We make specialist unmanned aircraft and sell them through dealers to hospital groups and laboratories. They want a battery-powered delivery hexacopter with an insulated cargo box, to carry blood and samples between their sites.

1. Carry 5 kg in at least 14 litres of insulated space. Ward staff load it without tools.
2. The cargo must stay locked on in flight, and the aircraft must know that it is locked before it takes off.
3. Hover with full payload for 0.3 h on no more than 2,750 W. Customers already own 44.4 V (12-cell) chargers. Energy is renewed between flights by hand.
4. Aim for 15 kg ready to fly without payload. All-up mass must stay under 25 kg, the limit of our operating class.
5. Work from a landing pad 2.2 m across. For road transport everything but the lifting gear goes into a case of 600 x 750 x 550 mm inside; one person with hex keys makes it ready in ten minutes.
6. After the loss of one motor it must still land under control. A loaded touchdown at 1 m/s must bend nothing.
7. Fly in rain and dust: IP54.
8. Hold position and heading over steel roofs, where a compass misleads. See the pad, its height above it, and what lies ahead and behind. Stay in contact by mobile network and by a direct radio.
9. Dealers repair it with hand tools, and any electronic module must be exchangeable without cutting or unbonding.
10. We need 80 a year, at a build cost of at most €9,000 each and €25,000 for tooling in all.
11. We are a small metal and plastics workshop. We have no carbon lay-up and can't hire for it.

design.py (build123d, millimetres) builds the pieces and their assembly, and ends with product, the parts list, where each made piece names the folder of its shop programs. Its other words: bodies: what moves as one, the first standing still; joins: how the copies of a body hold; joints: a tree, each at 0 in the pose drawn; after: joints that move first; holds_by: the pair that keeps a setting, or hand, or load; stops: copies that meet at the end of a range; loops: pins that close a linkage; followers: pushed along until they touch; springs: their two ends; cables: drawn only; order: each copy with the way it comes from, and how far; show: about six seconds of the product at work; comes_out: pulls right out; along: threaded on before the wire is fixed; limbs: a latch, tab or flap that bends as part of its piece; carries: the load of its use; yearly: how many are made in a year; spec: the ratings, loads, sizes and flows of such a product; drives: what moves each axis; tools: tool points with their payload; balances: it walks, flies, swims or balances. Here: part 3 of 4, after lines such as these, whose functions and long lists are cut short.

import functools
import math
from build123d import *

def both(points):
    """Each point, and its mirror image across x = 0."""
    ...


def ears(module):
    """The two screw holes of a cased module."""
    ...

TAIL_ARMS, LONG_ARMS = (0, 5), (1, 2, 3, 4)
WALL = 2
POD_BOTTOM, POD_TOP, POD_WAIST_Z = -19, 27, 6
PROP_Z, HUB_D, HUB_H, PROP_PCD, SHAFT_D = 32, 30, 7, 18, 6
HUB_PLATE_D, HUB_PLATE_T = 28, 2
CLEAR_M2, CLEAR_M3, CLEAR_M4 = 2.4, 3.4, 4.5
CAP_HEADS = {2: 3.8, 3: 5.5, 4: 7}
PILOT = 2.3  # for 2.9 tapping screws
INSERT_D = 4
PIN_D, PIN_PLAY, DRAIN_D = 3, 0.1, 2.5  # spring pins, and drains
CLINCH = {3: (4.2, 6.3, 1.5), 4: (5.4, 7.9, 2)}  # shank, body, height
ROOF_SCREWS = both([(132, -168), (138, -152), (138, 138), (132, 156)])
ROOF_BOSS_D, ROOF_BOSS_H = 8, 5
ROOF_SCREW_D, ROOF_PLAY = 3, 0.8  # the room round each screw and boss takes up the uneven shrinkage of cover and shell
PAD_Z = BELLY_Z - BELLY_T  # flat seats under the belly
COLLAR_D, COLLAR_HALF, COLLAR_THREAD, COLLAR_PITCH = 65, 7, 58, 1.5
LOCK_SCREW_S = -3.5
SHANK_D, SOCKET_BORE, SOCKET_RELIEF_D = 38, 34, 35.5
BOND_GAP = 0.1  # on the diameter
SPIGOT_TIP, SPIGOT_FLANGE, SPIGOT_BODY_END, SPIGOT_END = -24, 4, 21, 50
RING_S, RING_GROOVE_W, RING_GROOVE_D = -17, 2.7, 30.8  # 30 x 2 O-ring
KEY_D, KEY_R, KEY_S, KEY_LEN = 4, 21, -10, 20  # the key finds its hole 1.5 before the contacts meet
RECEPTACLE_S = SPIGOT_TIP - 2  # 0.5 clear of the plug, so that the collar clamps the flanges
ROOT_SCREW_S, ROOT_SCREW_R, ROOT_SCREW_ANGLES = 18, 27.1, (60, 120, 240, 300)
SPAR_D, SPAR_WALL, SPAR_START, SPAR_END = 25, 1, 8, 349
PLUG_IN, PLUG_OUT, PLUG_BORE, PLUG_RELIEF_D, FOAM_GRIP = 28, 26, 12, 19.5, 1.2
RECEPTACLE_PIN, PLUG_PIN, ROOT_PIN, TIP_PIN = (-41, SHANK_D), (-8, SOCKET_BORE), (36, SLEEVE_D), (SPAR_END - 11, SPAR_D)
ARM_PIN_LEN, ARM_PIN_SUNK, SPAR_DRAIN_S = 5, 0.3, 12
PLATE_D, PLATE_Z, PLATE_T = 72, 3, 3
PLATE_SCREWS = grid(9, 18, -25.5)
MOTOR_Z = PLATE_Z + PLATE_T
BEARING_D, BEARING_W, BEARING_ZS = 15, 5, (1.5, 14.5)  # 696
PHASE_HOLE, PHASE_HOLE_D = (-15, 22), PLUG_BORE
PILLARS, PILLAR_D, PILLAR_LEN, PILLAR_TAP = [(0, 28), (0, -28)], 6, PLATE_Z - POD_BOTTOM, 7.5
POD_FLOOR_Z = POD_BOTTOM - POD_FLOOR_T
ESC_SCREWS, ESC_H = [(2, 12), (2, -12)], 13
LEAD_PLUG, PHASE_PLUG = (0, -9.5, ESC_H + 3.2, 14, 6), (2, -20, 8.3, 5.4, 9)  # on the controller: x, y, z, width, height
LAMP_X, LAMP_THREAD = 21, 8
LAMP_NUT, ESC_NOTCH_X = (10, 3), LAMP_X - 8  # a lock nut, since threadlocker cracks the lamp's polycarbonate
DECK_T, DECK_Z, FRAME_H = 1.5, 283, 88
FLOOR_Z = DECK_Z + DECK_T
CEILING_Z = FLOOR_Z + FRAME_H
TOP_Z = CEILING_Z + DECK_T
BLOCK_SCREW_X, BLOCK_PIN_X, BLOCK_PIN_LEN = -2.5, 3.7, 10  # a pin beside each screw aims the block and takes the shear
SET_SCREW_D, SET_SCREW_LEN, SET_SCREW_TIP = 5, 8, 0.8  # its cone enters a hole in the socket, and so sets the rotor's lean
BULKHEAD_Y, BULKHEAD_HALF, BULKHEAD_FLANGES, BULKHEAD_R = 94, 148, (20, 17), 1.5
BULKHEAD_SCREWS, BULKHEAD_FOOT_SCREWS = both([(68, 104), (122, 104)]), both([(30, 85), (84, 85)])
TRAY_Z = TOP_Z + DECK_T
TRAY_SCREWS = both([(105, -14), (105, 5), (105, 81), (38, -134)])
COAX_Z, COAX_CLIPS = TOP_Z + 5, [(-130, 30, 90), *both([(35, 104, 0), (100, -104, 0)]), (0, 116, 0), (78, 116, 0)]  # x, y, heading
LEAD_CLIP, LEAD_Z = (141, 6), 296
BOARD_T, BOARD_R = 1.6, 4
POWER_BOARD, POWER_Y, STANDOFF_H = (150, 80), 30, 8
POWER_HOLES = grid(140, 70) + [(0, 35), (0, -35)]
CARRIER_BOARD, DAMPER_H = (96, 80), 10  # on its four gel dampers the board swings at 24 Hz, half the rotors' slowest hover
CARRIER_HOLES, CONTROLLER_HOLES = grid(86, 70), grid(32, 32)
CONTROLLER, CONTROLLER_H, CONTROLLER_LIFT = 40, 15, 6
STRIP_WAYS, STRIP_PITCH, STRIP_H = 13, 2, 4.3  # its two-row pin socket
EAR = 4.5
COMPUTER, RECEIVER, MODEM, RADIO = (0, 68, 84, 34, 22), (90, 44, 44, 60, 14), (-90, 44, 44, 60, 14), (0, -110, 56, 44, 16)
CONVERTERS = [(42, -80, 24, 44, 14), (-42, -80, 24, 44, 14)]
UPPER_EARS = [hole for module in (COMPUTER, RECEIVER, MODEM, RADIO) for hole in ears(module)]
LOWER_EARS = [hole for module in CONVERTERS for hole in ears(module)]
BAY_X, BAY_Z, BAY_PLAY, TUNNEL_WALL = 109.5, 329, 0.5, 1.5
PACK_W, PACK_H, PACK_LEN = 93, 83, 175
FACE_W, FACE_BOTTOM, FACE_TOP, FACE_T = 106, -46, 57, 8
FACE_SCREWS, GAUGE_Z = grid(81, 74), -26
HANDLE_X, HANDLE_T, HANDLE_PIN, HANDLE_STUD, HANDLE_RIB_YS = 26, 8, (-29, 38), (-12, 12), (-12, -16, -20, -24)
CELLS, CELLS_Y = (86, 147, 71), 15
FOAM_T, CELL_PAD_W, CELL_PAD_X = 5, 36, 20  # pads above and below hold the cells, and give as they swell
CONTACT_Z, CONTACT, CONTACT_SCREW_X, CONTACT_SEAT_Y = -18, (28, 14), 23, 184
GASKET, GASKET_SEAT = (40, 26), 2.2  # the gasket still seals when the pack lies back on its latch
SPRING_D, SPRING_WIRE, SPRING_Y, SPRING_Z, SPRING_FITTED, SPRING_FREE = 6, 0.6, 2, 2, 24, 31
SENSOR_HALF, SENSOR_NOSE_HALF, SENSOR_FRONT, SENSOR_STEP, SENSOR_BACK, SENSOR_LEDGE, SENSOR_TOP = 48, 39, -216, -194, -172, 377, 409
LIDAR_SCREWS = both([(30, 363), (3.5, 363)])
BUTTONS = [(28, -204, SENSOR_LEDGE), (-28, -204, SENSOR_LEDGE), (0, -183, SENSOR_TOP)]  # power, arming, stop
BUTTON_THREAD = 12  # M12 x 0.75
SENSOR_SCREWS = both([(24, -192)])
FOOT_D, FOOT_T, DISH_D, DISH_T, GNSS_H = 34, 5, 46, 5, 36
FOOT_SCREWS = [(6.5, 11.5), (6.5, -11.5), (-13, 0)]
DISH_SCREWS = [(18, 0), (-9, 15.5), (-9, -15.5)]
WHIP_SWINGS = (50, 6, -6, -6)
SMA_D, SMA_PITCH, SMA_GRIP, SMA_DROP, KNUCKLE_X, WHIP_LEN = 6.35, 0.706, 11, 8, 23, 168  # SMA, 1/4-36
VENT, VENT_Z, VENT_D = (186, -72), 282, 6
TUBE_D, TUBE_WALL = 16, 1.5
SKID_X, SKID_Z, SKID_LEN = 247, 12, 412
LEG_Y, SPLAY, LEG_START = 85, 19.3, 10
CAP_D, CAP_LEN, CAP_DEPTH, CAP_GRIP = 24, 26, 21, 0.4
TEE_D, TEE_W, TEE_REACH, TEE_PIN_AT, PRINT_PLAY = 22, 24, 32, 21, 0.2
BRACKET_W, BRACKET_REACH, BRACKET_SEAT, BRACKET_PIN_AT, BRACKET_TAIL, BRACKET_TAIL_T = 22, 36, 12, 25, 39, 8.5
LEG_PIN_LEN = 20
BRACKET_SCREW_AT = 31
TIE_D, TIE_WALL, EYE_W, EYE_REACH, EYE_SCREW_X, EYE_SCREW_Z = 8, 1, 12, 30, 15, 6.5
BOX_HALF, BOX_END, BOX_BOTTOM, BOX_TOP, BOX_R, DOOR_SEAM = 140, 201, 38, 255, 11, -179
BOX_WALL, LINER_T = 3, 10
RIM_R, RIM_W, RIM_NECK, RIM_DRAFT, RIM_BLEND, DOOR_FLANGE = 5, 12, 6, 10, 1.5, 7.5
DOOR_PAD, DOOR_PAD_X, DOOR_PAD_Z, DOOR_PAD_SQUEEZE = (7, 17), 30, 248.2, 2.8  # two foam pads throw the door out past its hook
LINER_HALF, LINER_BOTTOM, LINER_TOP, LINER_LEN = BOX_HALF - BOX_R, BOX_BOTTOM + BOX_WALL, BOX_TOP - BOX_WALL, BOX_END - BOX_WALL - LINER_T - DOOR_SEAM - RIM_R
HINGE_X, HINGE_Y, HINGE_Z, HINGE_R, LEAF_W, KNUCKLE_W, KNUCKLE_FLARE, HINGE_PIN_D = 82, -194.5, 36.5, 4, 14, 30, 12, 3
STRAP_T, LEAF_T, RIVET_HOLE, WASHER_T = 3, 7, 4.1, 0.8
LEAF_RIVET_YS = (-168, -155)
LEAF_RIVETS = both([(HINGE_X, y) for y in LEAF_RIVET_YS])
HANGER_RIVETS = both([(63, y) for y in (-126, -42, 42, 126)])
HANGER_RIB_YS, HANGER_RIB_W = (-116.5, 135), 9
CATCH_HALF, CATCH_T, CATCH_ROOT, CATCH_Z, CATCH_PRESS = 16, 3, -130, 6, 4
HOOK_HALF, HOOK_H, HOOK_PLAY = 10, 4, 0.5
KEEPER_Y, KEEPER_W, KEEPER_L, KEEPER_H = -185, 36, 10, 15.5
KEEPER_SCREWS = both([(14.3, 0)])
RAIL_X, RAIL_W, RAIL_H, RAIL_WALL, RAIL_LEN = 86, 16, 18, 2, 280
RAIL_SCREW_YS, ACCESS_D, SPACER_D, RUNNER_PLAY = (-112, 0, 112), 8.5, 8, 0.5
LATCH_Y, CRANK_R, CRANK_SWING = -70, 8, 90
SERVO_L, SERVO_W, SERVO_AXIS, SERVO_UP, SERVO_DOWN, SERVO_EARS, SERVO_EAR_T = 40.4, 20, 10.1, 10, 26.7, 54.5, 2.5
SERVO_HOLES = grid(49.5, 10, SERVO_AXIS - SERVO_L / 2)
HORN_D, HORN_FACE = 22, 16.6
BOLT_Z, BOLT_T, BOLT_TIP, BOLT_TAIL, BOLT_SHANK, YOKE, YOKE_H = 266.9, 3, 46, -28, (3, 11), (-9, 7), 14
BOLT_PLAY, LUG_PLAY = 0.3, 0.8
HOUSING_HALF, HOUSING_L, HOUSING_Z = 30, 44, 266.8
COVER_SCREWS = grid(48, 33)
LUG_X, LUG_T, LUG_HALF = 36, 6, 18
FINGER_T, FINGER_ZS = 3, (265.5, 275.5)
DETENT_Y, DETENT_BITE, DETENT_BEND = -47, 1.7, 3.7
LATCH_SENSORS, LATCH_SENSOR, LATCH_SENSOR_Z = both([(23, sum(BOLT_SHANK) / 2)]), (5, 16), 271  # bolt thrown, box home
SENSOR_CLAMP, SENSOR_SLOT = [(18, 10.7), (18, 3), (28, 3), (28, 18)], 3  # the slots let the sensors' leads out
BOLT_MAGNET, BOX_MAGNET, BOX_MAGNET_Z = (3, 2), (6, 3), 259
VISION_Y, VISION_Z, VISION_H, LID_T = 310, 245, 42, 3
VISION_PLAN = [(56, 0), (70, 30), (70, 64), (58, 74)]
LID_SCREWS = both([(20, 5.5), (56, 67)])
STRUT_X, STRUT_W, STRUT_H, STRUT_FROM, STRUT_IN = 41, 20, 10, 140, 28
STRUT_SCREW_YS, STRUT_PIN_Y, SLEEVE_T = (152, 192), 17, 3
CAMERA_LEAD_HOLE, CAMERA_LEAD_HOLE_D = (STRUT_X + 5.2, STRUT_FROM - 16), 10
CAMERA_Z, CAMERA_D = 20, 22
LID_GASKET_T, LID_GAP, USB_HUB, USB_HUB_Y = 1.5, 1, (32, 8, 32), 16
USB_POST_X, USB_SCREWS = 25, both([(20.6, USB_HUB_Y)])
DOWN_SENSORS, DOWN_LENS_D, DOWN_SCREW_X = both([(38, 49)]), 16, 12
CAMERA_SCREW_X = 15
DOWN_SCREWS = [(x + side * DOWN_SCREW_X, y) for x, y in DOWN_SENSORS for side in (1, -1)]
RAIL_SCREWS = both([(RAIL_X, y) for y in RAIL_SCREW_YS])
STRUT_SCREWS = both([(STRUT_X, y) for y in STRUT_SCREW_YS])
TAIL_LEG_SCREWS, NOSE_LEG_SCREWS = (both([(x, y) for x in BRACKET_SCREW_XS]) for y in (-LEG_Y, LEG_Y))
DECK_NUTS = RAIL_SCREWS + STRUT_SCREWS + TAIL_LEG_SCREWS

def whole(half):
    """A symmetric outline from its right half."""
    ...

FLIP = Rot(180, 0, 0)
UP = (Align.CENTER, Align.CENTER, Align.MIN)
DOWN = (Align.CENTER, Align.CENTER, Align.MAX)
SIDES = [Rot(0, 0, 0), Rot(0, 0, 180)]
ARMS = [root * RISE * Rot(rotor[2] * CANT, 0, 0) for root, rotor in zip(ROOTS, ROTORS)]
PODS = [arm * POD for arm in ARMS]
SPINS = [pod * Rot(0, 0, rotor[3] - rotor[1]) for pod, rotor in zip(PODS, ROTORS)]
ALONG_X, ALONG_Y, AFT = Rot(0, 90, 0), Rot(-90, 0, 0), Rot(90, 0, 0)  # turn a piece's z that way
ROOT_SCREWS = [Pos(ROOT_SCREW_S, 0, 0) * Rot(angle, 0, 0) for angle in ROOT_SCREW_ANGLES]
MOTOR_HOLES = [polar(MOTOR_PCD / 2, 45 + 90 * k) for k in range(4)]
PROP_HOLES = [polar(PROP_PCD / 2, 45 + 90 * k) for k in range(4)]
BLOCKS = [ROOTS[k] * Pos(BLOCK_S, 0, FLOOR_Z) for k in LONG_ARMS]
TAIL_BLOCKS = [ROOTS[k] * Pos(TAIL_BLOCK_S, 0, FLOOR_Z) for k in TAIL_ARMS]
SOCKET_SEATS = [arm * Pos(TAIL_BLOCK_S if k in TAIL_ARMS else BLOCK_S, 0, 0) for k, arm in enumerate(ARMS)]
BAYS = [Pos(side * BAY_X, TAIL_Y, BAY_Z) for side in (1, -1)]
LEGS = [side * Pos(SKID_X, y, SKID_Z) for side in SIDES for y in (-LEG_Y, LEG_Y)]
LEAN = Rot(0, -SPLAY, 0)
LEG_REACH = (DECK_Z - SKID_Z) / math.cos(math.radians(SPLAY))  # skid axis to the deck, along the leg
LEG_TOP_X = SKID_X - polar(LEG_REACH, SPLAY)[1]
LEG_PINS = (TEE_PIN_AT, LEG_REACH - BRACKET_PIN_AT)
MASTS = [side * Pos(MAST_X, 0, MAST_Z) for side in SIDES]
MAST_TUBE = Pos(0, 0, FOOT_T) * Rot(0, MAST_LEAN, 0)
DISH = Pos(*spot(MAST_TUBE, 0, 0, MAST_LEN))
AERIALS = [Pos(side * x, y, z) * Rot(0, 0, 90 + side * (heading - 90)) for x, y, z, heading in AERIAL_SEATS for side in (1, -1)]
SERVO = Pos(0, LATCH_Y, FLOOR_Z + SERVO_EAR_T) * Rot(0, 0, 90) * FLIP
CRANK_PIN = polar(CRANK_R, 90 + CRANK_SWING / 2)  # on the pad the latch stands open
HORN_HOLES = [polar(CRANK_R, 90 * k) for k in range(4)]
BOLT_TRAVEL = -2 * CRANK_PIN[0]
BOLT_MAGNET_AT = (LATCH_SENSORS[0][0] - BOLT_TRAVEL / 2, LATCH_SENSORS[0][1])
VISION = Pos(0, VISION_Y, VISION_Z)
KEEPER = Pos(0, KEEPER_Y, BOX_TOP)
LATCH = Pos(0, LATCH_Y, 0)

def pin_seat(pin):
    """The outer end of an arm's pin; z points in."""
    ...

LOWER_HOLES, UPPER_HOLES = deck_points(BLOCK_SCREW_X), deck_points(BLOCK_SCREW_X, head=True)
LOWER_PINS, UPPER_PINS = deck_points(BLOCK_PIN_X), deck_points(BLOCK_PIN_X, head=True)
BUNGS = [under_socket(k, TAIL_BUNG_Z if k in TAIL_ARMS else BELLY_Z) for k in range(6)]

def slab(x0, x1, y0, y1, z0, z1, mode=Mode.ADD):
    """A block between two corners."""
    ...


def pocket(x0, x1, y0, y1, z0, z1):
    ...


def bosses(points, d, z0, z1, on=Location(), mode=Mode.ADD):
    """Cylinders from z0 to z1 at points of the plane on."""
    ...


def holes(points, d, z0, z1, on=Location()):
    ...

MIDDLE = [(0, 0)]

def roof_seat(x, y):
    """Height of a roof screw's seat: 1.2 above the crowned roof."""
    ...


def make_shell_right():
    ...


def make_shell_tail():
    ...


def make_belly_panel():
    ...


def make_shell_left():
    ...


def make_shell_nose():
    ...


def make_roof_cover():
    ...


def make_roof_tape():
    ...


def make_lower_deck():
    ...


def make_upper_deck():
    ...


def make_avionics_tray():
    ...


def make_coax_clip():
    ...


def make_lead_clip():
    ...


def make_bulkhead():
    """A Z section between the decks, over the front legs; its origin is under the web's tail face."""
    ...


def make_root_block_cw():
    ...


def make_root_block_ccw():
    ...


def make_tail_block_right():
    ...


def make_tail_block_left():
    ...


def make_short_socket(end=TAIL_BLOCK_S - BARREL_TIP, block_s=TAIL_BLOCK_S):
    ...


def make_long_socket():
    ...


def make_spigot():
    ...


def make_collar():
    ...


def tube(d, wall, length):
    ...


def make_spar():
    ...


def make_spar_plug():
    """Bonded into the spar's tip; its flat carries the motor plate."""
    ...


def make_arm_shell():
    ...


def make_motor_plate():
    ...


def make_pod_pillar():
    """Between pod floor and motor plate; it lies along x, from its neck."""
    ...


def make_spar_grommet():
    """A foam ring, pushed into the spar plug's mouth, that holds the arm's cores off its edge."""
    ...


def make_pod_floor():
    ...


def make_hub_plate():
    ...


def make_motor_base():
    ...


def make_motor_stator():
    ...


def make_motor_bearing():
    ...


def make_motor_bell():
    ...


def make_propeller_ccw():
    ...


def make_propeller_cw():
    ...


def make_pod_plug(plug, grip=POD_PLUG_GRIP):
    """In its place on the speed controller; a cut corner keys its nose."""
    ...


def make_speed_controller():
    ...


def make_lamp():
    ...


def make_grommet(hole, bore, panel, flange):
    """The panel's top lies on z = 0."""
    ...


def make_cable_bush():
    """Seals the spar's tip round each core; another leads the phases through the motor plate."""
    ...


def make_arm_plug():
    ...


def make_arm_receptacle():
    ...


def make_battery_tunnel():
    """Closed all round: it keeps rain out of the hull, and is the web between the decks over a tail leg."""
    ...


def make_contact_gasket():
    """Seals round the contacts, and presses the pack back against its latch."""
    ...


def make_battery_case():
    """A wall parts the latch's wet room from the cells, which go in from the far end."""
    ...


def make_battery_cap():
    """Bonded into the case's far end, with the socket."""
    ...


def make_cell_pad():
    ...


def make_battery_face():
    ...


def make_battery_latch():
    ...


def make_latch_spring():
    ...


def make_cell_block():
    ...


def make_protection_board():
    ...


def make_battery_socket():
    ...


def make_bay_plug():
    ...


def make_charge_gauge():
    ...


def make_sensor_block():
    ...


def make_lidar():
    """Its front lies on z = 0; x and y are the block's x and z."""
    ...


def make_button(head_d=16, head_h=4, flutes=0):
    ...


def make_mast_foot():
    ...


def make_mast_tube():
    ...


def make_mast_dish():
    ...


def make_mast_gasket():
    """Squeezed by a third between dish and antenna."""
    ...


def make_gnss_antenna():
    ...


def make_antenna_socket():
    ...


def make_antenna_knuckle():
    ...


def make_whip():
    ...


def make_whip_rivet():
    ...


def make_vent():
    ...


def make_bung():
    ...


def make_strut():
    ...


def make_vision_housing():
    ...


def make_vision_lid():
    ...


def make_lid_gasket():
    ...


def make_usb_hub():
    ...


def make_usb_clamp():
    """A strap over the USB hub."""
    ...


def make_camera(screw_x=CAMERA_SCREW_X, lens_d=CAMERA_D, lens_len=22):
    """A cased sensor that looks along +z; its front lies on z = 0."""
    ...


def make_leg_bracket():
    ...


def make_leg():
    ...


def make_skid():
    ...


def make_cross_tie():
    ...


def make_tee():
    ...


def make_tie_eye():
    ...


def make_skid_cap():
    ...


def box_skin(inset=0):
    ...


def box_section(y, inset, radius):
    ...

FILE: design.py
def box_body(inset=0, neck=RIM_NECK):
    """The box behind the door, with rim and neck, or the room that lies inset inside it."""
    step = inset * math.tan(math.radians(45 - RIM_DRAFT / 2))
    with BuildPart() as body:
        add(box_skin(inset))
        split(bisect_by=Plane.XZ.offset(-DOOR_SEAM - inset), keep=Keep.BOTTOM)
        fillet(body.edges().group_by(Axis.Y)[0], RIM_R - inset)
        extrude(box_section(DOOR_SEAM + inset, RIM_W + step, BOX_R - step), amount=neck + inset, taper=RIM_DRAFT)
        fillet(body.faces().filter_by(Axis.Y).sort_by(Axis.Y)[1].inner_wires()[0].edges(), RIM_BLEND + inset)
    return body.part


def make_cargo_box():
    with BuildPart() as box:
        add(box_body())
        add(box_body(BOX_WALL), mode=Mode.SUBTRACT)
        holes(LEAF_RIVETS, RIVET_HOLE, BOX_BOTTOM, LINER_BOTTOM)
        holes(HANGER_RIVETS, RIVET_HOLE, LINER_TOP, BOX_TOP)
    return box.part

def make_box_hanger():
    """Stands on the box's top: runners with an end stop, the lugs that the bolts enter, their detents, and the door's catch."""
    flange, edge, end = PAD_Z - RAIL_H - BOX_TOP, RAIL_X - RAIL_W / 2, RAIL_LEN / 2
    lip, bolt, (low, high) = flange + RAIL_WALL, BOLT_Z - BOX_TOP, (z - BOX_TOP for z in FINGER_ZS)
    hook, back, tip = KEEPER_Y - KEEPER_L / 2 - HOOK_PLAY, CATCH_Z + CATCH_T, -BOX_END - 2
    with BuildPart() as hanger:
        with BuildSketch():
            Rectangle(2 * edge, RAIL_LEN)
            for y, length in ((37, 174), (CATCH_ROOT - 10, 20), (-103, 22)):
                with Locations((0, y)):
                    RectangleRounded(110, length, 4, mode=Mode.SUBTRACT)
        extrude(amount=STRAP_T)
        holes(HANGER_RIVETS, RIVET_HOLE + PRINT_PLAY, 0, STRAP_T)
        for y in HANGER_RIB_YS:
            slab(4 - edge, edge - 4, y - HANGER_RIB_W / 2, y + HANGER_RIB_W / 2, 0, STRAP_T + 4)
        for side in (1, -1):
            with BuildSketch(Plane.XZ):
                Polygon(*[(side * (edge + x), z) for x, z in ((-4.3, 0), (5, 0), (5, flange - RUNNER_PLAY), (-RUNNER_PLAY, flange - RUNNER_PLAY), (-RUNNER_PLAY, lip),
                                                              (10, lip), (10, lip + 3.5), (-4.3, lip + 3.5))], align=None)
            extrude(amount=end, both=True)
            for y, flare in ((end - 10, -0.1), (end, 2)):  # lead-in
                with BuildSketch(Plane.XZ.offset(-y)):
                    with Locations((side * (edge + RAIL_W / 2), (flange - RUNNER_PLAY + lip) / 2)):
                        Rectangle(RAIL_W + 2 * (RUNNER_PLAY + flare), RAIL_WALL + RUNNER_PLAY + 2 * flare)
            loft(mode=Mode.SUBTRACT)
            slab(side * (edge - 4.3), side * (edge + RAIL_W), -end - 6, -end, 0, lip + 3.5)
            slab(side * LUG_X, side * (LUG_X + LUG_T), LATCH_Y - LUG_HALF, LATCH_Y + LUG_HALF, 0, high)
            with BuildSketch(Plane.XY.offset(low)):
                rise, crest = DETENT_BITE + RUNNER_PLAY, DETENT_Y + DETENT_BITE
                finger = [(0, crest - rise), (FINGER_T, crest - rise), (FINGER_T, -LUG_HALF), (0, -LUG_HALF), (0, crest + 6), (-rise, crest + 1), (-rise, crest)]
                Polygon(*[(side * (LUG_X + x), LATCH_Y + y) for x, y in finger][::side], align=None)
            extrude(amount=high - low)
            pocket(side * LUG_X, side * (LUG_X + LUG_T), LATCH_Y + side * (BOLT_SHANK[0] - LUG_PLAY), LATCH_Y + side * (BOLT_SHANK[1] + LUG_PLAY), bolt - LUG_PLAY, bolt + BOLT_T + LUG_PLAY)
        bosses(LATCH_SENSORS[1:], BOX_MAGNET[0] + 2 * WALL, 0, BOX_MAGNET_Z + BOX_MAGNET[1] - BOX_TOP, LATCH)
        holes(LATCH_SENSORS[1:], BOX_MAGNET[0] + PRINT_PLAY, BOX_MAGNET_Z - BOX_TOP, high, LATCH)
        with BuildSketch(Plane.YZ):  # a leaf whose hook rises in front of the door's keeper, so that a box that sags under its load hooks deeper
            Polygon((CATCH_ROOT + 16, 0), (CATCH_ROOT + 16, STRAP_T), (CATCH_ROOT + 8, back), (hook, back), (hook, back + HOOK_H), (hook - 3, back + HOOK_H), (tip, CATCH_Z + 1.5), (tip, CATCH_Z),
                    (CATCH_ROOT, CATCH_Z), (CATCH_ROOT, 0), align=None)
        extrude(amount=CATCH_HALF, both=True)
        with BuildSketch():
            for side in (1, -1):
                Polygon(*[(side * x, y) for x, y in ((HOOK_HALF, tip), (CATCH_HALF, tip), (CATCH_HALF, CATCH_ROOT - 30), (HOOK_HALF, DOOR_SEAM + 2))][::side], align=None)
        extrude(amount=KEEPER_H, mode=Mode.SUBTRACT)
    return hanger.part


def make_box_door():
    pad_h, pad_len = DOOR_PAD
    seat = DOOR_SEAM + DOOR_PAD_SQUEEZE - pad_len
    with BuildPart() as door:
        # a flange round sides and top stops on the box's rim; rain runs round the neck and out below
        extrude(box_section(DOOR_SEAM, WALL / 2, BOX_R - WALL / 2), amount=WALL)
        pocket(DOOR_FLANGE - BOX_HALF, BOX_HALF - DOOR_FLANGE, DOOR_SEAM - WALL, DOOR_SEAM, BOX_BOTTOM, BOX_TOP - DOOR_FLANGE)
        for x in (DOOR_PAD_X, -DOOR_PAD_X):
            pocket(x - LINER_T / 2 - 1, x + LINER_T / 2 + 1, seat, DOOR_SEAM, DOOR_PAD_Z - pad_h / 2, BOX_TOP - WALL)
        add(box_skin() - box_skin(WALL))
        split(bisect_by=Plane.XZ.offset(-DOOR_SEAM), keep=Keep.TOP)
        for x in (DOOR_PAD_X, -DOOR_PAD_X):
            slab(x - LINER_T / 2, x + LINER_T / 2, seat - WALL, seat, DOOR_PAD_Z - pad_h / 2, BOX_TOP - WALL)
        for x in (-100, 0, 100):
            slab(x - 1.2, x + 1.2, 1 - BOX_END, DOOR_SEAM - RIM_NECK - LINER_T, LINER_BOTTOM + 10, LINER_TOP - 10)
        for x in (HINGE_X, -HINGE_X):  # knuckles, whose front wall meets the leaf when the door lies level
            with BuildSketch(Plane.XZ.offset(BOX_END)) as knuckle:
                with Locations((x, HINGE_Z)):
                    Polygon(*whole([(KNUCKLE_W / 2, -6), (KNUCKLE_W / 2 + KNUCKLE_FLARE, 9.5)]), align=None)
                fillet(knuckle.vertices().group_by(Axis.Y)[0], 3)
            extrude(amount=-14)
            pocket(x - LEAF_W / 2 - 0.3, x + LEAF_W / 2 + 0.3, HINGE_Y - HINGE_R, DOOR_SEAM, 0, HINGE_Z + HINGE_R + 0.4)
        holes([(-HINGE_Z, HINGE_Y)], HINGE_PIN_D + BOND_GAP, -BOX_HALF, BOX_HALF, ALONG_X)
        holes(KEEPER_SCREWS, CLEAR_M3, -WALL, 0, KEEPER)
    return door.part


def make_door_pad():
    return liner(*DOOR_PAD)


def make_door_keeper():
    """A bridge on the door's top; the thumb presses the hook down in front of it."""
    under, half = CATCH_Z + CATCH_T + 0.3, KEEPER_L / 2
    with BuildPart() as keeper:
        Box(KEEPER_W, KEEPER_L, KEEPER_H, align=UP)
        fillet(keeper.edges().group_by(Axis.Z)[-1], 1.5)
        with BuildSketch(Plane.YZ):
            Polygon((-half, 0), (half, 0), (half, under + HOOK_H), (0, under), (-half, under), align=None)
        extrude(amount=HOOK_HALF + HOOK_PLAY, both=True, mode=Mode.SUBTRACT)
        holes(KEEPER_SCREWS, PILOT, 0, 9)
    return keeper.part


def make_hinge_leaf():
    """Its origin is on the hinge's axis."""
    seat = BOX_BOTTOM - HINGE_Z
    with BuildPart() as leaf:
        bosses(MIDDLE, 2 * HINGE_R - 0.6, -LEAF_W / 2, LEAF_W / 2, ALONG_X)
        slab(-LEAF_W / 2, LEAF_W / 2, 0.5, 12, -HINGE_R, seat)
        slab(-LEAF_W / 2, LEAF_W / 2, 7, LEAF_RIVET_YS[1] + 8 - HINGE_Y, seat - LEAF_T, seat)
        holes(MIDDLE, HINGE_PIN_D + 0.3, -LEAF_W, LEAF_W, ALONG_X)
        holes([(0, y - HINGE_Y) for y in LEAF_RIVET_YS], RIVET_HOLE + PRINT_PLAY, seat - LEAF_T, seat)
    return leaf.part


def liner(width, length):
    with BuildPart() as panel:
        Box(width, length, LINER_T, align=UP)
    return panel.part


def make_liner_floor():
    return liner(2 * LINER_HALF, LINER_LEN)


def make_liner_side():
    return liner(LINER_TOP - LINER_BOTTOM - 2 * LINER_T, LINER_LEN)


def make_liner_end():
    return liner(2 * LINER_HALF, BOX_TOP - BOX_BOTTOM - 2 * BOX_R)


def make_cargo_rail():
    """A channel along y that opens toward +x; its back is on x = 0."""
    with BuildPart() as rail:
        slab(0, RAIL_W, -RAIL_LEN / 2, RAIL_LEN / 2, -RAIL_H / 2, RAIL_H / 2)
        pocket(RAIL_WALL, RAIL_W, -RAIL_LEN / 2, RAIL_LEN / 2, RAIL_WALL - RAIL_H / 2, RAIL_H / 2 - RAIL_WALL)
        holes([(RAIL_W / 2, y) for y in RAIL_SCREW_YS], CLEAR_M4, 0, RAIL_H)
        holes([(RAIL_W / 2, y) for y in RAIL_SCREW_YS], ACCESS_D, -RAIL_H, 0)
    return rail.part


def make_rail_spacer():
    return tube(SPACER_D, TUBE_WALL, DECK_Z - PAD_Z)


def make_latch_housing():
    """Its origin is on the servo's axis, at its underside."""
    height, guide = DECK_Z - HOUSING_Z, BOLT_Z + BOLT_T + BOLT_PLAY - HOUSING_Z
    case = FLOOR_Z + SERVO_EAR_T - SERVO_UP - HOUSING_Z
    with BuildPart() as housing:
        slab(-HOUSING_HALF, HOUSING_HALF, -HOUSING_L / 2, HOUSING_L / 2, 0, height)
        slab(-HOUSING_HALF, HOUSING_HALF, 0.4 - HOUSING_L, 0, case - 5.5, height)
        pocket(-SERVO_W / 2 - 0.3, SERVO_W / 2 + 0.3, SERVO_AXIS - SERVO_L - 0.3, SERVO_AXIS + 0.3, case - 2, height)
        holes(MIDDLE, HORN_D + 1, 0, case - 1)
        pocket(YOKE[0] - CRANK_R, CRANK_R - YOKE[0], -YOKE_H - 2 * BOLT_PLAY, YOKE_H + 2 * BOLT_PLAY, 0, guide)  # the servo can overrun without stalling
        for side in (1, -1):
            pocket(-HOUSING_HALF, HOUSING_HALF, side * (BOLT_SHANK[0] - BOLT_PLAY), side * (BOLT_SHANK[1] + BOLT_PLAY), 0, guide)
            with BuildSketch(Plane.XY.offset(case - 5.5)):  # the detent's nose
                rise = LUG_X - RUNNER_PLAY - HOUSING_HALF
                Polygon(*[(side * (HOUSING_HALF + x), DETENT_Y + y) for x, y in ((-6, -7), (rise - 2.5, -7), (rise, -1), (rise, 0), (0, rise), (-6, rise))][::side], align=None)
            extrude(amount=4.5)
        holes(LATCH_SENSORS, LATCH_SENSOR[0] + PRINT_PLAY, LATCH_SENSOR_Z - HOUSING_Z, height)
        holes(COVER_SCREWS, PILOT, 0, 10)
        holes([(y, x) for x, y in SERVO_HOLES], PILOT, height - 10, height)
    return housing.part


def make_latch_cover():
    with BuildPart() as cover:
        with BuildSketch():
            RectangleRounded(2 * HOUSING_HALF, HOUSING_L, 2)
        extrude(amount=DECK_T)
        holes(COVER_SCREWS, CLEAR_M3, 0, DECK_T)
    return cover.part


def make_sensor_clamp():
    """Lies on the servo's front ears, under their screws, and holds both latch sensors down; its origin is on the servo's axis."""
    with BuildPart() as clamp:
        with BuildSketch():
            Polygon(*whole(SENSOR_CLAMP), align=None)
        extrude(amount=WALL)
        holes([(y, x) for x, y in SERVO_HOLES[:2]], CLEAR_M3, 0, WALL)
        for x, y in LATCH_SENSORS:
            pocket(x - SENSOR_SLOT / 2, x + SENSOR_SLOT / 2, 0, y + SENSOR_SLOT / 2, 0, WALL)
    return clamp.part


def make_cargo_bolt():
    """A Scotch yoke between a tapered bolt and a guiding tail. Its slot slants so that the crank stands at dead centre when the bolt is thrown."""
    (near, far), (back, front), tip = BOLT_SHANK, YOKE, BOLT_TIP - round(BOLT_TRAVEL / 2)
    with BuildPart() as bolt:
        with BuildSketch():
            Polygon((back, 0.4), (front, 0.4), (front, near), (tip - 3, near), (tip, near + 1.5), (tip, far - 1.5), (tip - 3, far), (front, far), (front, YOKE_H), (back, YOKE_H),
                    (back, far), (BOLT_TAIL, far), (BOLT_TAIL, near), (back, near), align=None)
            run = (CRANK_R - CRANK_PIN[1]) / 2
            SlotCenterPoint((-run, CRANK_PIN[1] + run), (BOLT_PLAY, CRANK_PIN[1] - BOLT_PLAY), CAP_HEADS[3] + BOLT_PLAY, mode=Mode.SUBTRACT)
        extrude(amount=BOLT_T)
        holes([BOLT_MAGNET_AT], BOLT_MAGNET[0] + BOND_GAP, 0, BOLT_T)
    return bolt.part


def make_servo_case():
    with BuildPart() as case:
        slab(SERVO_AXIS - SERVO_L, SERVO_AXIS, -SERVO_W / 2, SERVO_W / 2, -SERVO_DOWN, SERVO_UP)
        fillet(case.edges().filter_by(Axis.Z), 1)
        with BuildSketch():
            with Locations((SERVO_AXIS - SERVO_L / 2, 0)):
                RectangleRounded(SERVO_EARS, SERVO_W, 1.6)
        extrude(amount=SERVO_EAR_T)
        holes(SERVO_HOLES, 4.4, 0, SERVO_EAR_T)
        bosses(MIDDLE, 13, SERVO_UP, SERVO_UP + 1.6)
        holes(MIDDLE, 6, SERVO_UP - 4, SERVO_UP + 1.6)
    return case.part


def make_servo_output():
    with BuildPart() as output:
        bosses(MIDDLE, 5.9, SERVO_UP - 4, HORN_FACE - 1.2)
    return output.part


def make_servo_horn():
    with BuildPart() as horn:
        bosses(MIDDLE, HORN_D, HORN_FACE - 4.5, HORN_FACE)
        holes(MIDDLE, 5.9, 0, HORN_FACE - 1.2)
        holes(HORN_HOLES, 3, 0, HORN_FACE)
    return horn.part


# ---- Boards and modules

def board(size, screw_holes):
    with BuildPart() as bare:
        with BuildSketch():
            RectangleRounded(*size, BOARD_R)
        extrude(amount=BOARD_T)
        holes(screw_holes, 3.2, 0, BOARD_T)
    return bare.part


def make_power_board():
    return board(POWER_BOARD, POWER_HOLES)


def make_carrier_board():
    return board(CARRIER_BOARD, CARRIER_HOLES + CONTROLLER_HOLES)


def strip_pins(z0, z1, mode):
    with Locations((0, 0, z0)):
        with GridLocations(STRIP_PITCH, STRIP_PITCH, STRIP_WAYS, 2):
            Box(0.5, 0.5, z1 - z0, align=UP, mode=mode)


def make_controller_socket():
    with BuildPart() as socket:
        Box(STRIP_WAYS * STRIP_PITCH, 2 * STRIP_PITCH, STRIP_H, align=UP)
        strip_pins(0.5, STRIP_H, Mode.SUBTRACT)
    return socket.part


def make_flight_controller():
    with BuildPart() as case:
        Box(CONTROLLER, CONTROLLER, CONTROLLER_H, align=UP)
        chamfer(case.edges().group_by(Axis.Z)[-1], 2.5)
        Box(STRIP_WAYS * STRIP_PITCH, 2 * STRIP_PITCH, 1.5, align=DOWN)
        strip_pins(1 - CONTROLLER_LIFT, 0, Mode.ADD)
        holes(CONTROLLER_HOLES, 3, 0, 6)
    return case.part


def make_module(module, fan=False):
    """A finned case with two ears."""
    _, _, width, length, height = module
    with BuildPart() as case:
        with BuildSketch():
            RectangleRounded(width, length, 3)
        extrude(amount=height)
        with BuildSketch():
            SlotOverall(length + 4 * EAR, 2 * EAR, rotation=90)
        extrude(amount=WALL)
        holes(ears((0, 0, *module[2:])), CLEAR_M3, 0, WALL)
        with Locations((0, 0, height)):
            with GridLocations(5, 0, width // 5 - 1, 1):
                Box(2.5, length - 6, 4, mode=Mode.SUBTRACT)
        if fan:
            holes(MIDDLE, length - 4, height - 6, height)
            bosses(MIDDLE, 12, height - 6, height - 1)
            with Locations((0, 0, height - 4)):
                with PolarLocations(9.5, 7):
                    Box(9, 1, 4, rotation=(0, 0, 25))
    return case.part


def make_damper():
    with BuildPart() as damper:
        Cylinder(4, DAMPER_H, align=UP)
        with Locations((0, 0, 3)):
            Torus(4.3, 2, mode=Mode.SUBTRACT)
        Cylinder(1.5, 4.5, align=DOWN)
        holes(MIDDLE, 3, DAMPER_H - 5, DAMPER_H)
    return damper.part


# ---- Standard parts

@functools.cache
def make_screw(standard, d, length):
    """Its origin is the middle of the face that bears on the work, or of the top face if it is countersunk or headless."""
    r = d / 2
    head = {"ISO7380": [(0.95 * d, 0), (0.95 * d, 0.1 * d), (0.75 * d, 0.37 * d), (0.45 * d, 0.55 * d), (0, 0.55 * d)],
            "ISO4762": [(CAP_HEADS.get(d, 0) / 2, 0), (CAP_HEADS.get(d, 0) / 2, d), (0, d)],
            "TAPPING": [(2.75, 0), (2.75, 1.4), (1.8, 2.4), (0, 2.4)],
            "ISO10642": [(1.12 * d, 0), (0, 0)],
            "ISO4026": [(0, 0)]}[standard]
    tip = [(0.3, -length), (r, 2.3 - length)] if standard == "TAPPING" else [(0.38 * d, -length), (r, 0.12 * d - length)]
    with BuildPart() as screw:
        with BuildSketch(Plane.XZ):
            Polygon((0, -length), *tip, (r, -0.62 * d if standard == "ISO10642" else 0), *head, align=None)
        revolve(axis=Axis.Z)
        with BuildSketch(Plane.XY.offset(head[-1][1])):
            RegularPolygon(d * (0.25 if standard == "ISO4026" else 0.33), 6, major_radius=False)
        extrude(amount=-0.4 * d, mode=Mode.SUBTRACT)
    return screw.part


@functools.cache
def make_nut(d, flats, height):
    with BuildPart() as nut:
        with BuildSketch():
            RegularPolygon(flats / 2, 6, major_radius=False)
            Circle(d / 2, mode=Mode.SUBTRACT)
        extrude(amount=height)
    return nut.part


def make_set_screw():
    """With a cone point; its origin is the middle of its top face."""
    cone = (SET_SCREW_D - SET_SCREW_TIP) / 2
    with BuildPart() as screw:
        with BuildSketch(Plane.XZ):
            Polygon((0, -SET_SCREW_LEN), (SET_SCREW_TIP / 2, -SET_SCREW_LEN), (SET_SCREW_D / 2, cone - SET_SCREW_LEN), (SET_SCREW_D / 2, 0), (0, 0), align=None)
        revolve(axis=Axis.Z)
        with BuildSketch():
            RegularPolygon(SET_SCREW_D / 4, 6, major_radius=False)
        extrude(amount=-2, mode=Mode.SUBTRACT)
    return screw.part


@functools.cache
def make_spring_pin(length):
    with BuildPart() as pin:
        add(make_dowel(PIN_D, length))
        holes(MIDDLE, PIN_D - 1.2, 0, length)
        pocket(-0.2, 0.2, -PIN_D, 0, 0, length)
    return pin.part


@functools.cache
def make_clinch_nut(d):
    shank, body, height = CLINCH[d]
    with BuildPart() as nut:
        Cylinder(body / 2, height, align=UP)
        Cylinder(shank / 2, 0.9, align=DOWN)
        holes(MIDDLE, d, -1, height)
    return nut.part


@functools.cache
def make_dowel(d, length):
    with BuildPart() as dowel:
        Cylinder(d / 2, length, align=UP)
        chamfer(dowel.edges().filter_by(GeomType.CIRCLE), d / 10)
    return dowel.part


def make_rivet(strap):
    """As set; its origin is under the head."""
    back = -strap - BOX_WALL - WASHER_T
    with BuildPart() as rivet:
        with BuildSketch(Plane.XZ):
            Polygon((0, 0.5), (1.2, 0.5), (1.2, 1.7), (2.7, 1.4), (4.2, 0.6), (4.2, 0), (2, 0), (2, back), (2.6, back), (2.9, back - 1.6), (2.2, back - 4), (0, back - 4), align=None)
        revolve(axis=Axis.Z)
    return rivet.part


def make_insert():
    with BuildPart() as insert:
        Cylinder(INSERT_D / 2, 6, align=DOWN)
        holes(MIDDLE, 3, -6, 0)
    return insert.part


def make_o_ring():
    with BuildPart() as ring:
        Torus(16, 1)
    return ring.part


# ---- Fasteners: standard, diameter, length. Every screw that goes into metal gets threadlocker.
SCREWS = {
    "Lower deck screw": ("ISO7380", 4, 10), "Upper deck screw": ("ISO7380", 4, 10), "Bulkhead screw": ("ISO7380", 4, 6), "Bracket screw": ("ISO4762", 3, 5),
    "Collar lock screw": ("ISO4026", 3, 4), "Root screw": ("ISO7380", 3, 6), "Plate screw": ("ISO10642", 3, 8), "Motor screw": ("ISO7380", 4, 8),
    "Controller screw": ("ISO7380", 3, 6), "Pillar screw": ("ISO7380", 3, 8), "Pod screw": ("ISO7380", 3, 8), "Propeller screw": ("ISO7380", 3, 14),
    "Roof screw": ("ISO7380", ROOF_SCREW_D, 10), "Board screw": ("ISO7380", 3, 6), "Module screw": ("ISO7380", 3, 6), "Flight controller screw": ("ISO7380", 3, 12),
    "Bay plug screw": ("TAPPING", 2.9, 9.5), "Face screw": ("TAPPING", 2.9, 16), "Sensor block screw": ("TAPPING", 2.9, 16), "Lidar screw": ("ISO4762", 2, 6),
    "Foot screw": ("TAPPING", 2.9, 13), "Dish screw": ("ISO4762", 3, 10), "Strut screw": ("ISO7380", 4, 12), "Sleeve screw": ("TAPPING", 2.9, 22),
    "Lid screw": ("TAPPING", 2.9, 9.5), "Camera screw": ("ISO4762", 2, 6), "Tail leg screw": ("ISO4762", 4, 12), "Nose leg screw": ("ISO4762", 4, 14),
    "Rail screw": ("ISO7380", 4, 12), "Servo screw": ("TAPPING", 2.9, 13), "Cover screw": ("TAPPING", 2.9, 9.5),
    "Crank pin": ("ISO4762", 3, 4), "Keeper screw": ("TAPPING", 2.9, 9.5), "Tray screw": ("ISO7380", 3, 6), "Tie screw": ("TAPPING", 2.9, 6.5),
    "USB clamp screw": ("TAPPING", 2.9, 9.5),
}
POWER_BOARD_AT = Pos(0, POWER_Y, DECK_Z + STANDOFF_H)
CARRIER_AT = Pos(0, 0, TRAY_Z + DAMPER_H)
SENSOR_FACE = Pos(0, SENSOR_FRONT, 0) * AFT
CAMERA_FACE = VISION * Pos(0, VISION_PLAN[-1][1], CAMERA_Z) * ALONG_Y


def screws(name, places, points=MIDDLE, z=0, turn=Location()):
    """Copies of a screw at points of each place."""
    return [place * Pos(x, y, z) * turn * make_screw(*SCREWS[name]) for place in places for x, y in points]


def copies(piece, places, points=MIDDLE, z=0, turn=Location()):
    return [place * Pos(x, y, z) * turn * piece for place in places for x, y in points]


if __name__ == "__main__":
    HERE = [Location()]
    skid_cap, hinges = make_skid_cap(), both([(HINGE_X, HINGE_Y)])
    liner_y, liner_z = DOOR_SEAM + RIM_R + LINER_LEN / 2, (LINER_BOTTOM + LINER_TOP) / 2
    rivets, leaf_rivets = [Pos(*at, BOX_TOP) for at in HANGER_RIVETS], [Pos(*at, BOX_BOTTOM) * FLIP for at in LEAF_RIVETS]
    knuckles = [aerial * Pos(0, 0, -SMA_DROP) for aerial in AERIALS]
    assembly = Compound(children=[
        Pos(0, 0, DECK_Z) * make_lower_deck(),  # Lower deck-1
        Pos(0, 0, CEILING_Z) * make_upper_deck(),  # Upper deck-1
        Pos(0, BULKHEAD_Y, FLOOR_Z) * make_bulkhead(),  # Bulkhead-1
        *copies(make_root_block_ccw(), BLOCKS[0::2]),  # Root block CCW
        *copies(make_root_block_cw(), BLOCKS[1::2]),  # Root block CW
        TAIL_BLOCKS[0] * make_tail_block_left(),  # Tail block left-1
        TAIL_BLOCKS[1] * make_tail_block_right(),  # Tail block right-1
        *copies(make_spring_pin(BLOCK_PIN_LEN), HERE, LOWER_PINS, DECK_Z),  # Block pin
        *copies(make_spring_pin(BLOCK_PIN_LEN), HERE, UPPER_PINS, TOP_Z, FLIP),  # Block pin
        *screws("Lower deck screw", HERE, LOWER_HOLES, DECK_Z, FLIP),  # Lower deck screw
        *screws("Upper deck screw", HERE, UPPER_HOLES, TOP_Z),  # Upper deck screw
        *screws("Bulkhead screw", HERE, BULKHEAD_SCREWS, TOP_Z),  # Bulkhead screw
        *screws("Bulkhead screw", HERE, BULKHEAD_FOOT_SCREWS, DECK_Z, FLIP),  # Bulkhead screw
        *copies(make_clinch_nut(4), HERE, DECK_NUTS, FLOOR_Z),  # Deck nut
        *copies(make_clinch_nut(4), HERE, NOSE_LEG_SCREWS + BULKHEAD_FOOT_SCREWS, FLOOR_Z + DECK_T),  # Bulkhead nut
        *copies(make_clinch_nut(4), HERE, BULKHEAD_SCREWS, CEILING_Z - DECK_T, FLIP),  # Bulkhead nut
        *copies(make_clinch_nut(3), HERE, LOWER_EARS, DECK_Z, FLIP),  # Module nut
        *copies(make_clinch_nut(3), HERE, UPPER_EARS + CARRIER_HOLES, TOP_Z, FLIP),  # Module nut
        *copies(make_clinch_nut(3), HERE, TRAY_SCREWS, CEILING_Z, FLIP),  # Tray nut
        Pos(0, 0, TOP_Z) * make_avionics_tray(),  # Avionics tray-1
        *screws("Tray screw", HERE, TRAY_SCREWS, TRAY_Z),  # Tray screw
        *copies(make_coax_clip(), [Pos(x, y, TOP_Z) * Rot(0, 0, heading) for x, y, heading in COAX_CLIPS]),  # Coax clip
        *copies(make_lead_clip(), HERE, both([LEAD_CLIP]), FLOOR_Z),  # Lead clip
        Pos(*CAMERA_LEAD_HOLE, FLOOR_Z) * make_grommet(CAMERA_LEAD_HOLE_D, 7, DECK_T, 2),  # Deck grommet-1
        *copies(tube(CLINCH[3][0], 0.6, STANDOFF_H), [Pos(0, POWER_Y, DECK_Z)], POWER_HOLES),  # Standoff

        Location() * make_shell_right(),  # Shell right-1
        Location() * make_shell_left(),  # Shell left-1
        Location() * make_shell_tail(),  # Shell tail-1
        Pos(0, 0, PAD_Z) * make_belly_panel(),  # Belly panel-1
        *copies(make_rail_spacer(), HERE, RAIL_SCREWS, PAD_Z),  # Rail spacer
        Location() * make_shell_nose(),  # Shell nose-1
        Location() * make_roof_cover(),  # Roof cover-1
        Location() * make_roof_tape(),  # Roof tape-1
        *copies(make_insert(), [Pos(x, y, roof_seat(x, y) - ROOF_BOSS_H) for x, y in ROOF_SCREWS]),  # Roof insert
        *screws("Roof screw", [Pos(x, y, roof_seat(x, y)) for x, y in ROOF_SCREWS]),  # Roof screw
        *copies(make_vent(), HERE, both([VENT]), VENT_Z),  # Vent
        *copies(make_bung(), [Pos(*at) for at in BUNGS]),  # Bung

        *copies(make_long_socket(), [ARMS[k] for k in LONG_ARMS]),  # Long socket
        *copies(make_short_socket(), [ARMS[k] for k in TAIL_ARMS]),  # Short socket
        *copies(make_set_screw(), SOCKET_SEATS, z=(BOND_GAP - SHANK_D + PIN_D - SET_SCREW_TIP) / 2 - SET_SCREW_LEN, turn=FLIP),  # Socket set screw
        *copies(make_dowel(KEY_D, KEY_LEN), ARMS, [(KEY_S, 0)], KEY_R, ALONG_X),  # Key pin
        *copies(make_spring_pin(ARM_PIN_LEN), [arm * pin_seat(pin) for arm in ARMS for pin in (RECEPTACLE_PIN, PLUG_PIN, ROOT_PIN, TIP_PIN)]),  # Arm pin
        *copies(make_arm_receptacle(), ARMS, [(RECEPTACLE_S, 0)], turn=ALONG_X),  # Arm receptacle
        *copies(make_arm_plug(), ARMS, [(SPIGOT_TIP, 0)], turn=ALONG_X),  # Arm plug
        *copies(make_spigot(), ARMS),  # Spigot
        *copies(make_o_ring(), ARMS, [(RING_S, 0)], turn=ALONG_X),  # O-ring
        *copies(make_collar(), ARMS),  # Collar
        *screws("Collar lock screw", ARMS, [(LOCK_SCREW_S, 0)], -COLLAR_THREAD / 2 - SCREWS["Collar lock screw"][2], FLIP),  # Collar lock screw
        *copies(make_spar(), ARMS),  # Spar
        *copies(make_spar_plug(), ARMS, [(SPAR_END, 0)]),  # Spar plug
        *copies(make_arm_shell(), ARMS),  # Arm shell
        *screws("Root screw", [arm * place for arm in ARMS for place in ROOT_SCREWS], z=ROOT_SCREW_R),  # Root screw
        *copies(make_motor_plate(), PODS, z=PLATE_Z),  # Motor plate
        *screws("Plate screw", PODS, PLATE_SCREWS, MOTOR_Z),  # Plate screw
        *copies(make_motor_base(), PODS, z=MOTOR_Z),  # Motor base
        *copies(make_motor_stator(), PODS, z=MOTOR_Z),  # Motor stator
        *copies(make_motor_bearing(), [pod * Pos(0, 0, z) for pod in PODS for z in BEARING_ZS], z=MOTOR_Z),  # Motor bearing
        *copies(make_motor_bell(), SPINS, z=MOTOR_Z),  # Motor bell
        *screws("Motor screw", PODS, MOTOR_HOLES, PLATE_Z, FLIP),  # Motor screw
        *copies(make_cable_bush(), ARMS, [(SPAR_END - 2, 0)], turn=ALONG_X),  # Cable bush
        *copies(make_cable_bush(), PODS, [PHASE_HOLE], MOTOR_Z, Rot(0, 0, 90) * FLIP),  # Cable bush
        *copies(make_spar_grommet(), ARMS, [(SPAR_END - PLUG_IN - 1, 0)], turn=ALONG_X),  # Spar grommet
        *copies(make_pod_pillar(), PODS, PILLARS, POD_BOTTOM, Rot(0, -90, 0)),  # Pod pillar
        *screws("Pillar screw", PODS, PILLARS, MOTOR_Z),  # Pillar screw
        *copies(make_pod_floor(), PODS, z=POD_FLOOR_Z),  # Pod floor
        *copies(make_speed_controller(), PODS, z=POD_BOTTOM),  # Speed controller
        *copies(make_pod_plug(LEAD_PLUG), PODS, z=POD_BOTTOM),  # Lead plug
        *copies(make_pod_plug(PHASE_PLUG), PODS, z=POD_BOTTOM),  # Phase plug
        *screws("Controller screw", PODS, ESC_SCREWS, POD_FLOOR_Z, FLIP),  # Controller screw
        *copies(make_lamp(), PODS, [(LAMP_X, 0)], POD_FLOOR_Z),  # Navigation lamp
        *copies(make_nut(LAMP_THREAD, *LAMP_NUT), PODS, [(LAMP_X, 0)], POD_BOTTOM),  # Lamp nut
        *screws("Pod screw", PODS, PILLARS, POD_FLOOR_Z, FLIP),  # Pod screw
        *copies(make_propeller_cw(), SPINS[0::2], z=PROP_Z),  # Propeller CW
        *copies(make_propeller_ccw(), SPINS[1::2], z=PROP_Z),  # Propeller CCW
        *copies(make_hub_plate(), SPINS, z=PROP_Z + HUB_H),  # Hub plate

        *screws("Propeller screw", SPINS, PROP_HOLES, PROP_Z + HUB_H + HUB_PLATE_T),  # Propeller screw

        POWER_BOARD_AT * make_power_board(),  # Power board-1
        CARRIER_AT * make_carrier_board(),  # Carrier board-1
        *screws("Board screw", [POWER_BOARD_AT], POWER_HOLES, BOARD_T),  # Board screw
        *screws("Board screw", [CARRIER_AT], CARRIER_HOLES, BOARD_T),  # Board screw
        *copies(make_damper(), HERE, CARRIER_HOLES, TRAY_Z),  # Damper
        CARRIER_AT * Pos(0, 0, BOARD_T) * make_controller_socket(),  # Controller socket-1
        *copies(tube(6, 1.4, CONTROLLER_LIFT), [CARRIER_AT], CONTROLLER_HOLES, BOARD_T),  # Controller spacer
        CARRIER_AT * Pos(0, 0, BOARD_T + CONTROLLER_LIFT) * make_flight_controller(),  # Flight controller-1
        *screws("Flight controller screw", [CARRIER_AT], CONTROLLER_HOLES, turn=FLIP),  # Flight controller screw
        Pos(*COMPUTER[:2], TRAY_Z) * make_module(COMPUTER, fan=True),  # Computer-1
        Pos(*RECEIVER[:2], TRAY_Z) * make_module(RECEIVER),  # Satellite receiver-1
        Pos(*MODEM[:2], TRAY_Z) * make_module(MODEM),  # Modem-1
        Pos(*RADIO[:2], TRAY_Z) * make_module(RADIO),  # Radio-1
        Pos(*CONVERTERS[0][:2], FLOOR_Z) * make_module(CONVERTERS[0]),  # Converter 12 V-1
        Pos(*CONVERTERS[1][:2], FLOOR_Z) * make_module(CONVERTERS[1]),  # Converter 6 V-1
        *screws("Module screw", HERE, LOWER_EARS, FLOOR_Z + WALL),  # Module screw
        *screws("Module screw", HERE, UPPER_EARS, TRAY_Z + WALL),  # Module screw

        *copies(make_battery_tunnel(), BAYS),  # Battery tunnel
        *copies(make_bay_plug(), BAYS, [(0, CONTACT_SEAT_Y)], CONTACT_Z),  # Bay plug
        *screws("Bay plug screw", BAYS, both([(CONTACT_SCREW_X, CONTACT_SEAT_Y + 2.5)]), CONTACT_Z, ALONG_Y),  # Bay plug screw
        *copies(make_contact_gasket(), BAYS, [(0, PACK_LEN + BAY_PLAY + GASKET_SEAT)], CONTACT_Z, AFT),  # Contact gasket
        *copies(make_battery_case(), BAYS),  # Battery case
        *copies(make_battery_cap(), BAYS),  # Battery cap
        *copies(make_battery_face(), BAYS),  # Battery face
        *copies(make_battery_latch(), BAYS),  # Battery latch
        *copies(make_latch_spring(), BAYS, [(0, SPRING_Y)], SPRING_Z),  # Latch spring
        *copies(make_cell_block(), BAYS, [(0, CELLS_Y)]),  # Cell block
        *copies(make_cell_pad(), [bay * Rot(0, turn, 0) for bay in BAYS for turn in (0, 180)], both([(CELL_PAD_X, CELLS_Y + CELLS[1] / 2)]), CELLS[2] / 2),  # Cell pad
        *copies(make_protection_board(), BAYS, [(0, CELLS_Y + CELLS[1])]),  # Protection board
        *copies(make_battery_socket(), BAYS, [(0, PACK_LEN)], CONTACT_Z),  # Battery socket
        *copies(make_charge_gauge(), BAYS, [(0, -4)], GAUGE_Z),  # Charge gauge
        *copies(make_dowel(5, 16), BAYS, [(x - 8, HANDLE_PIN[0]) for x in (HANDLE_X, -HANDLE_X)], HANDLE_PIN[1], ALONG_X),  # Handle pin
        *copies(make_dowel(4, 10), BAYS, [(x - 5, HANDLE_STUD[0]) for x in (HANDLE_X, -HANDLE_X)], HANDLE_STUD[1], ALONG_X),  # Handle stud
        *screws("Face screw", [bay * AFT for bay in BAYS], FACE_SCREWS, FACE_T),  # Face screw

        Location() * make_sensor_block(),  # Sensor block-1
        *screws("Sensor block screw", HERE, SENSOR_SCREWS, PAD_Z, FLIP),  # Sensor block screw
        SENSOR_FACE * Pos(0, 0, -WALL) * make_lidar(),  # Lidar-1
        *screws("Lidar screw", [SENSOR_FACE], LIDAR_SCREWS),  # Lidar screw
        *copies(make_button(), [Pos(*at) for at in BUTTONS[:2]]),  # Push button
        Pos(*BUTTONS[2]) * make_button(18, 6, 6),  # Stop button-1
        *copies(make_nut(BUTTON_THREAD, 14, 2), [Pos(*at) for at in BUTTONS], z=-WALL, turn=FLIP),  # Button nut

        *copies(make_mast_foot(), MASTS),  # Mast foot
        *screws("Foot screw", MASTS, FOOT_SCREWS, FOOT_T),  # Foot screw
        *copies(make_mast_tube(), MASTS, turn=MAST_TUBE),  # Mast tube
        *copies(make_mast_dish(), MASTS, turn=DISH),  # Mast dish
        *copies(make_mast_gasket(), MASTS, z=DISH_T - LID_GAP, turn=DISH),  # Mast gasket
        *copies(make_gnss_antenna(), MASTS, z=DISH_T, turn=DISH),  # Satellite antenna
        *screws("Dish screw", [mast * DISH for mast in MASTS], DISH_SCREWS, turn=FLIP),  # Dish screw
        *copies(make_antenna_socket(), AERIALS),  # Antenna socket
        *copies(make_nut(SMA_D, 8, 2), AERIALS, z=SMA_GRIP),  # Antenna nut
        *copies(make_antenna_knuckle(), knuckles),  # Antenna knuckle
        *copies(make_whip(), [knuckle * Pos(KNUCKLE_X, 0, 0) * Rot(0, -swing, 0) for knuckle, swing in zip(knuckles, WHIP_SWINGS)]),  # Whip
        *copies(make_whip_rivet(), knuckles, [(KNUCKLE_X, 0)]),  # Whip rivet

        *copies(make_strut(), HERE, both([(STRUT_X, STRUT_FROM)]), PAD_Z - STRUT_H / 2),  # Nose strut
        *screws("Strut screw", HERE, STRUT_SCREWS, PAD_Z - TUBE_WALL, FLIP),  # Strut screw
        VISION * make_vision_housing(),  # Vision housing-1
        VISION * Pos(0, 0, VISION_H - LID_GAP) * make_lid_gasket(),  # Lid gasket-1
        VISION * Pos(0, 0, VISION_H) * make_vision_lid(),  # Vision lid-1
        VISION * Pos(0, USB_HUB_Y, WALL) * make_usb_hub(),  # USB hub-1
        VISION * Pos(0, 0, WALL + USB_HUB[2]) * make_usb_clamp(),  # USB clamp-1
        *screws("USB clamp screw", [VISION], USB_SCREWS, WALL + USB_HUB[2] + SLEEVE_T),  # USB clamp screw
        *screws("Sleeve screw", HERE, both([(STRUT_X, VISION_Y + STRUT_PIN_Y)]), PAD_Z + SLEEVE_T),  # Sleeve screw
        *screws("Lid screw", [VISION], LID_SCREWS, VISION_H + LID_T),  # Lid screw
        CAMERA_FACE * Pos(0, 0, -WALL) * make_camera(),  # Forward camera-1
        VISION * Pos(*DOWN_SENSORS[0], WALL) * FLIP * make_camera(DOWN_SCREW_X, DOWN_LENS_D, 4),  # Landing camera-1
        VISION * Pos(*DOWN_SENSORS[1], WALL) * FLIP * make_camera(DOWN_SCREW_X, DOWN_LENS_D, 3),  # Rangefinder-1
        *screws("Camera screw", [CAMERA_FACE], both([(CAMERA_SCREW_X, 0)])),  # Camera screw
        *screws("Camera screw", [VISION], DOWN_SCREWS, turn=FLIP),  # Camera screw

        *copies(make_leg_bracket(), LEGS, [(LEG_TOP_X - SKID_X, 0)], DECK_Z - SKID_Z, AFT),  # Leg bracket
        *screws("Tail leg screw", HERE, TAIL_LEG_SCREWS, DECK_Z - BRACKET_TAIL_T, FLIP),  # Tail leg screw
        *screws("Nose leg screw", HERE, NOSE_LEG_SCREWS, DECK_Z - BRACKET_TAIL_T, FLIP),  # Nose leg screw
        *copies(make_leg(), [leg * LEAN for leg in LEGS], z=LEG_START),  # Leg
        *copies(make_spring_pin(LEG_PIN_LEN), [leg * LEAN * Pos(0, 0, at) * AFT for leg in LEGS for at in LEG_PINS], z=-LEG_PIN_LEN / 2),  # Leg pin
        *screws("Bracket screw", [leg * LEAN for leg in LEGS], [(BRACKET_W / 2, 0)], LEG_REACH - BRACKET_SCREW_AT, ALONG_X),  # Bracket screw
        *copies(make_tee(), LEGS),  # Tee
        *copies(make_skid(), SIDES, [(SKID_X, -SKID_LEN / 2)], SKID_Z, ALONG_Y),  # Skid
        *copies(make_tie_eye(), SIDES, [(SKID_X, 0)], SKID_Z),  # Tie eye
        Pos(0, 0, SKID_Z) * make_cross_tie(),  # Cross tie-1
        *screws("Tie screw", HERE, both([(SKID_X - EYE_SCREW_X, 0)]), SKID_Z + EYE_SCREW_Z),  # Tie screw
        *copies(skid_cap, HERE, both([(SKID_X, CAP_DEPTH - SKID_LEN / 2)]), SKID_Z, AFT),  # Tail skid cap
        *copies(skid_cap, HERE, both([(SKID_X, SKID_LEN / 2 - CAP_DEPTH)]), SKID_Z, ALONG_Y),  # Nose skid cap

        *copies(make_cargo_rail(), SIDES, [(-RAIL_X - RAIL_W / 2, 0)], PAD_Z - RAIL_H / 2),  # Cargo rail
        *screws("Rail screw", HERE, RAIL_SCREWS, PAD_Z - RAIL_WALL, FLIP),  # Rail screw
        SERVO * make_servo_case(),  # Servo case-1
        SERVO * make_servo_output(),  # Servo output-1
        SERVO * Rot(0, 0, -CRANK_SWING / 2) * make_servo_horn(),  # Servo horn-1
        *screws("Crank pin", [SERVO * Rot(0, 0, -CRANK_SWING / 2)], HORN_HOLES[::2], HORN_FACE),  # Crank pin
        *screws("Servo screw", [SERVO], SERVO_HOLES[:2], -WALL, FLIP),  # Servo screw
        *screws("Servo screw", [SERVO], SERVO_HOLES[2:], turn=FLIP),  # Servo screw
        Pos(0, LATCH_Y, HOUSING_Z) * make_latch_housing(),  # Latch housing-1
        Pos(0, LATCH_Y, HOUSING_Z - DECK_T) * make_latch_cover(),  # Latch cover-1
        *screws("Cover screw", [Pos(0, LATCH_Y, HOUSING_Z - DECK_T)], COVER_SCREWS, turn=FLIP),  # Cover screw
        *copies(make_cargo_bolt(), [Pos(0, LATCH_Y, BOLT_Z) * side for side in SIDES], [(CRANK_PIN[0], 0)]),  # Cargo bolt
        LATCH * Pos(CRANK_PIN[0], 0, BOLT_Z + BOLT_T) * Pos(*BOLT_MAGNET_AT) * FLIP * make_dowel(*BOLT_MAGNET),  # Bolt magnet-1
        *copies(make_dowel(*LATCH_SENSOR), [LATCH], LATCH_SENSORS, LATCH_SENSOR_Z),  # Latch sensor
        LATCH * Pos(0, 0, FLOOR_Z + SERVO_EAR_T) * make_sensor_clamp(),  # Sensor clamp-1

        Location() * make_cargo_box(),  # Cargo box-1
        Location() * make_box_door(),  # Box door-1
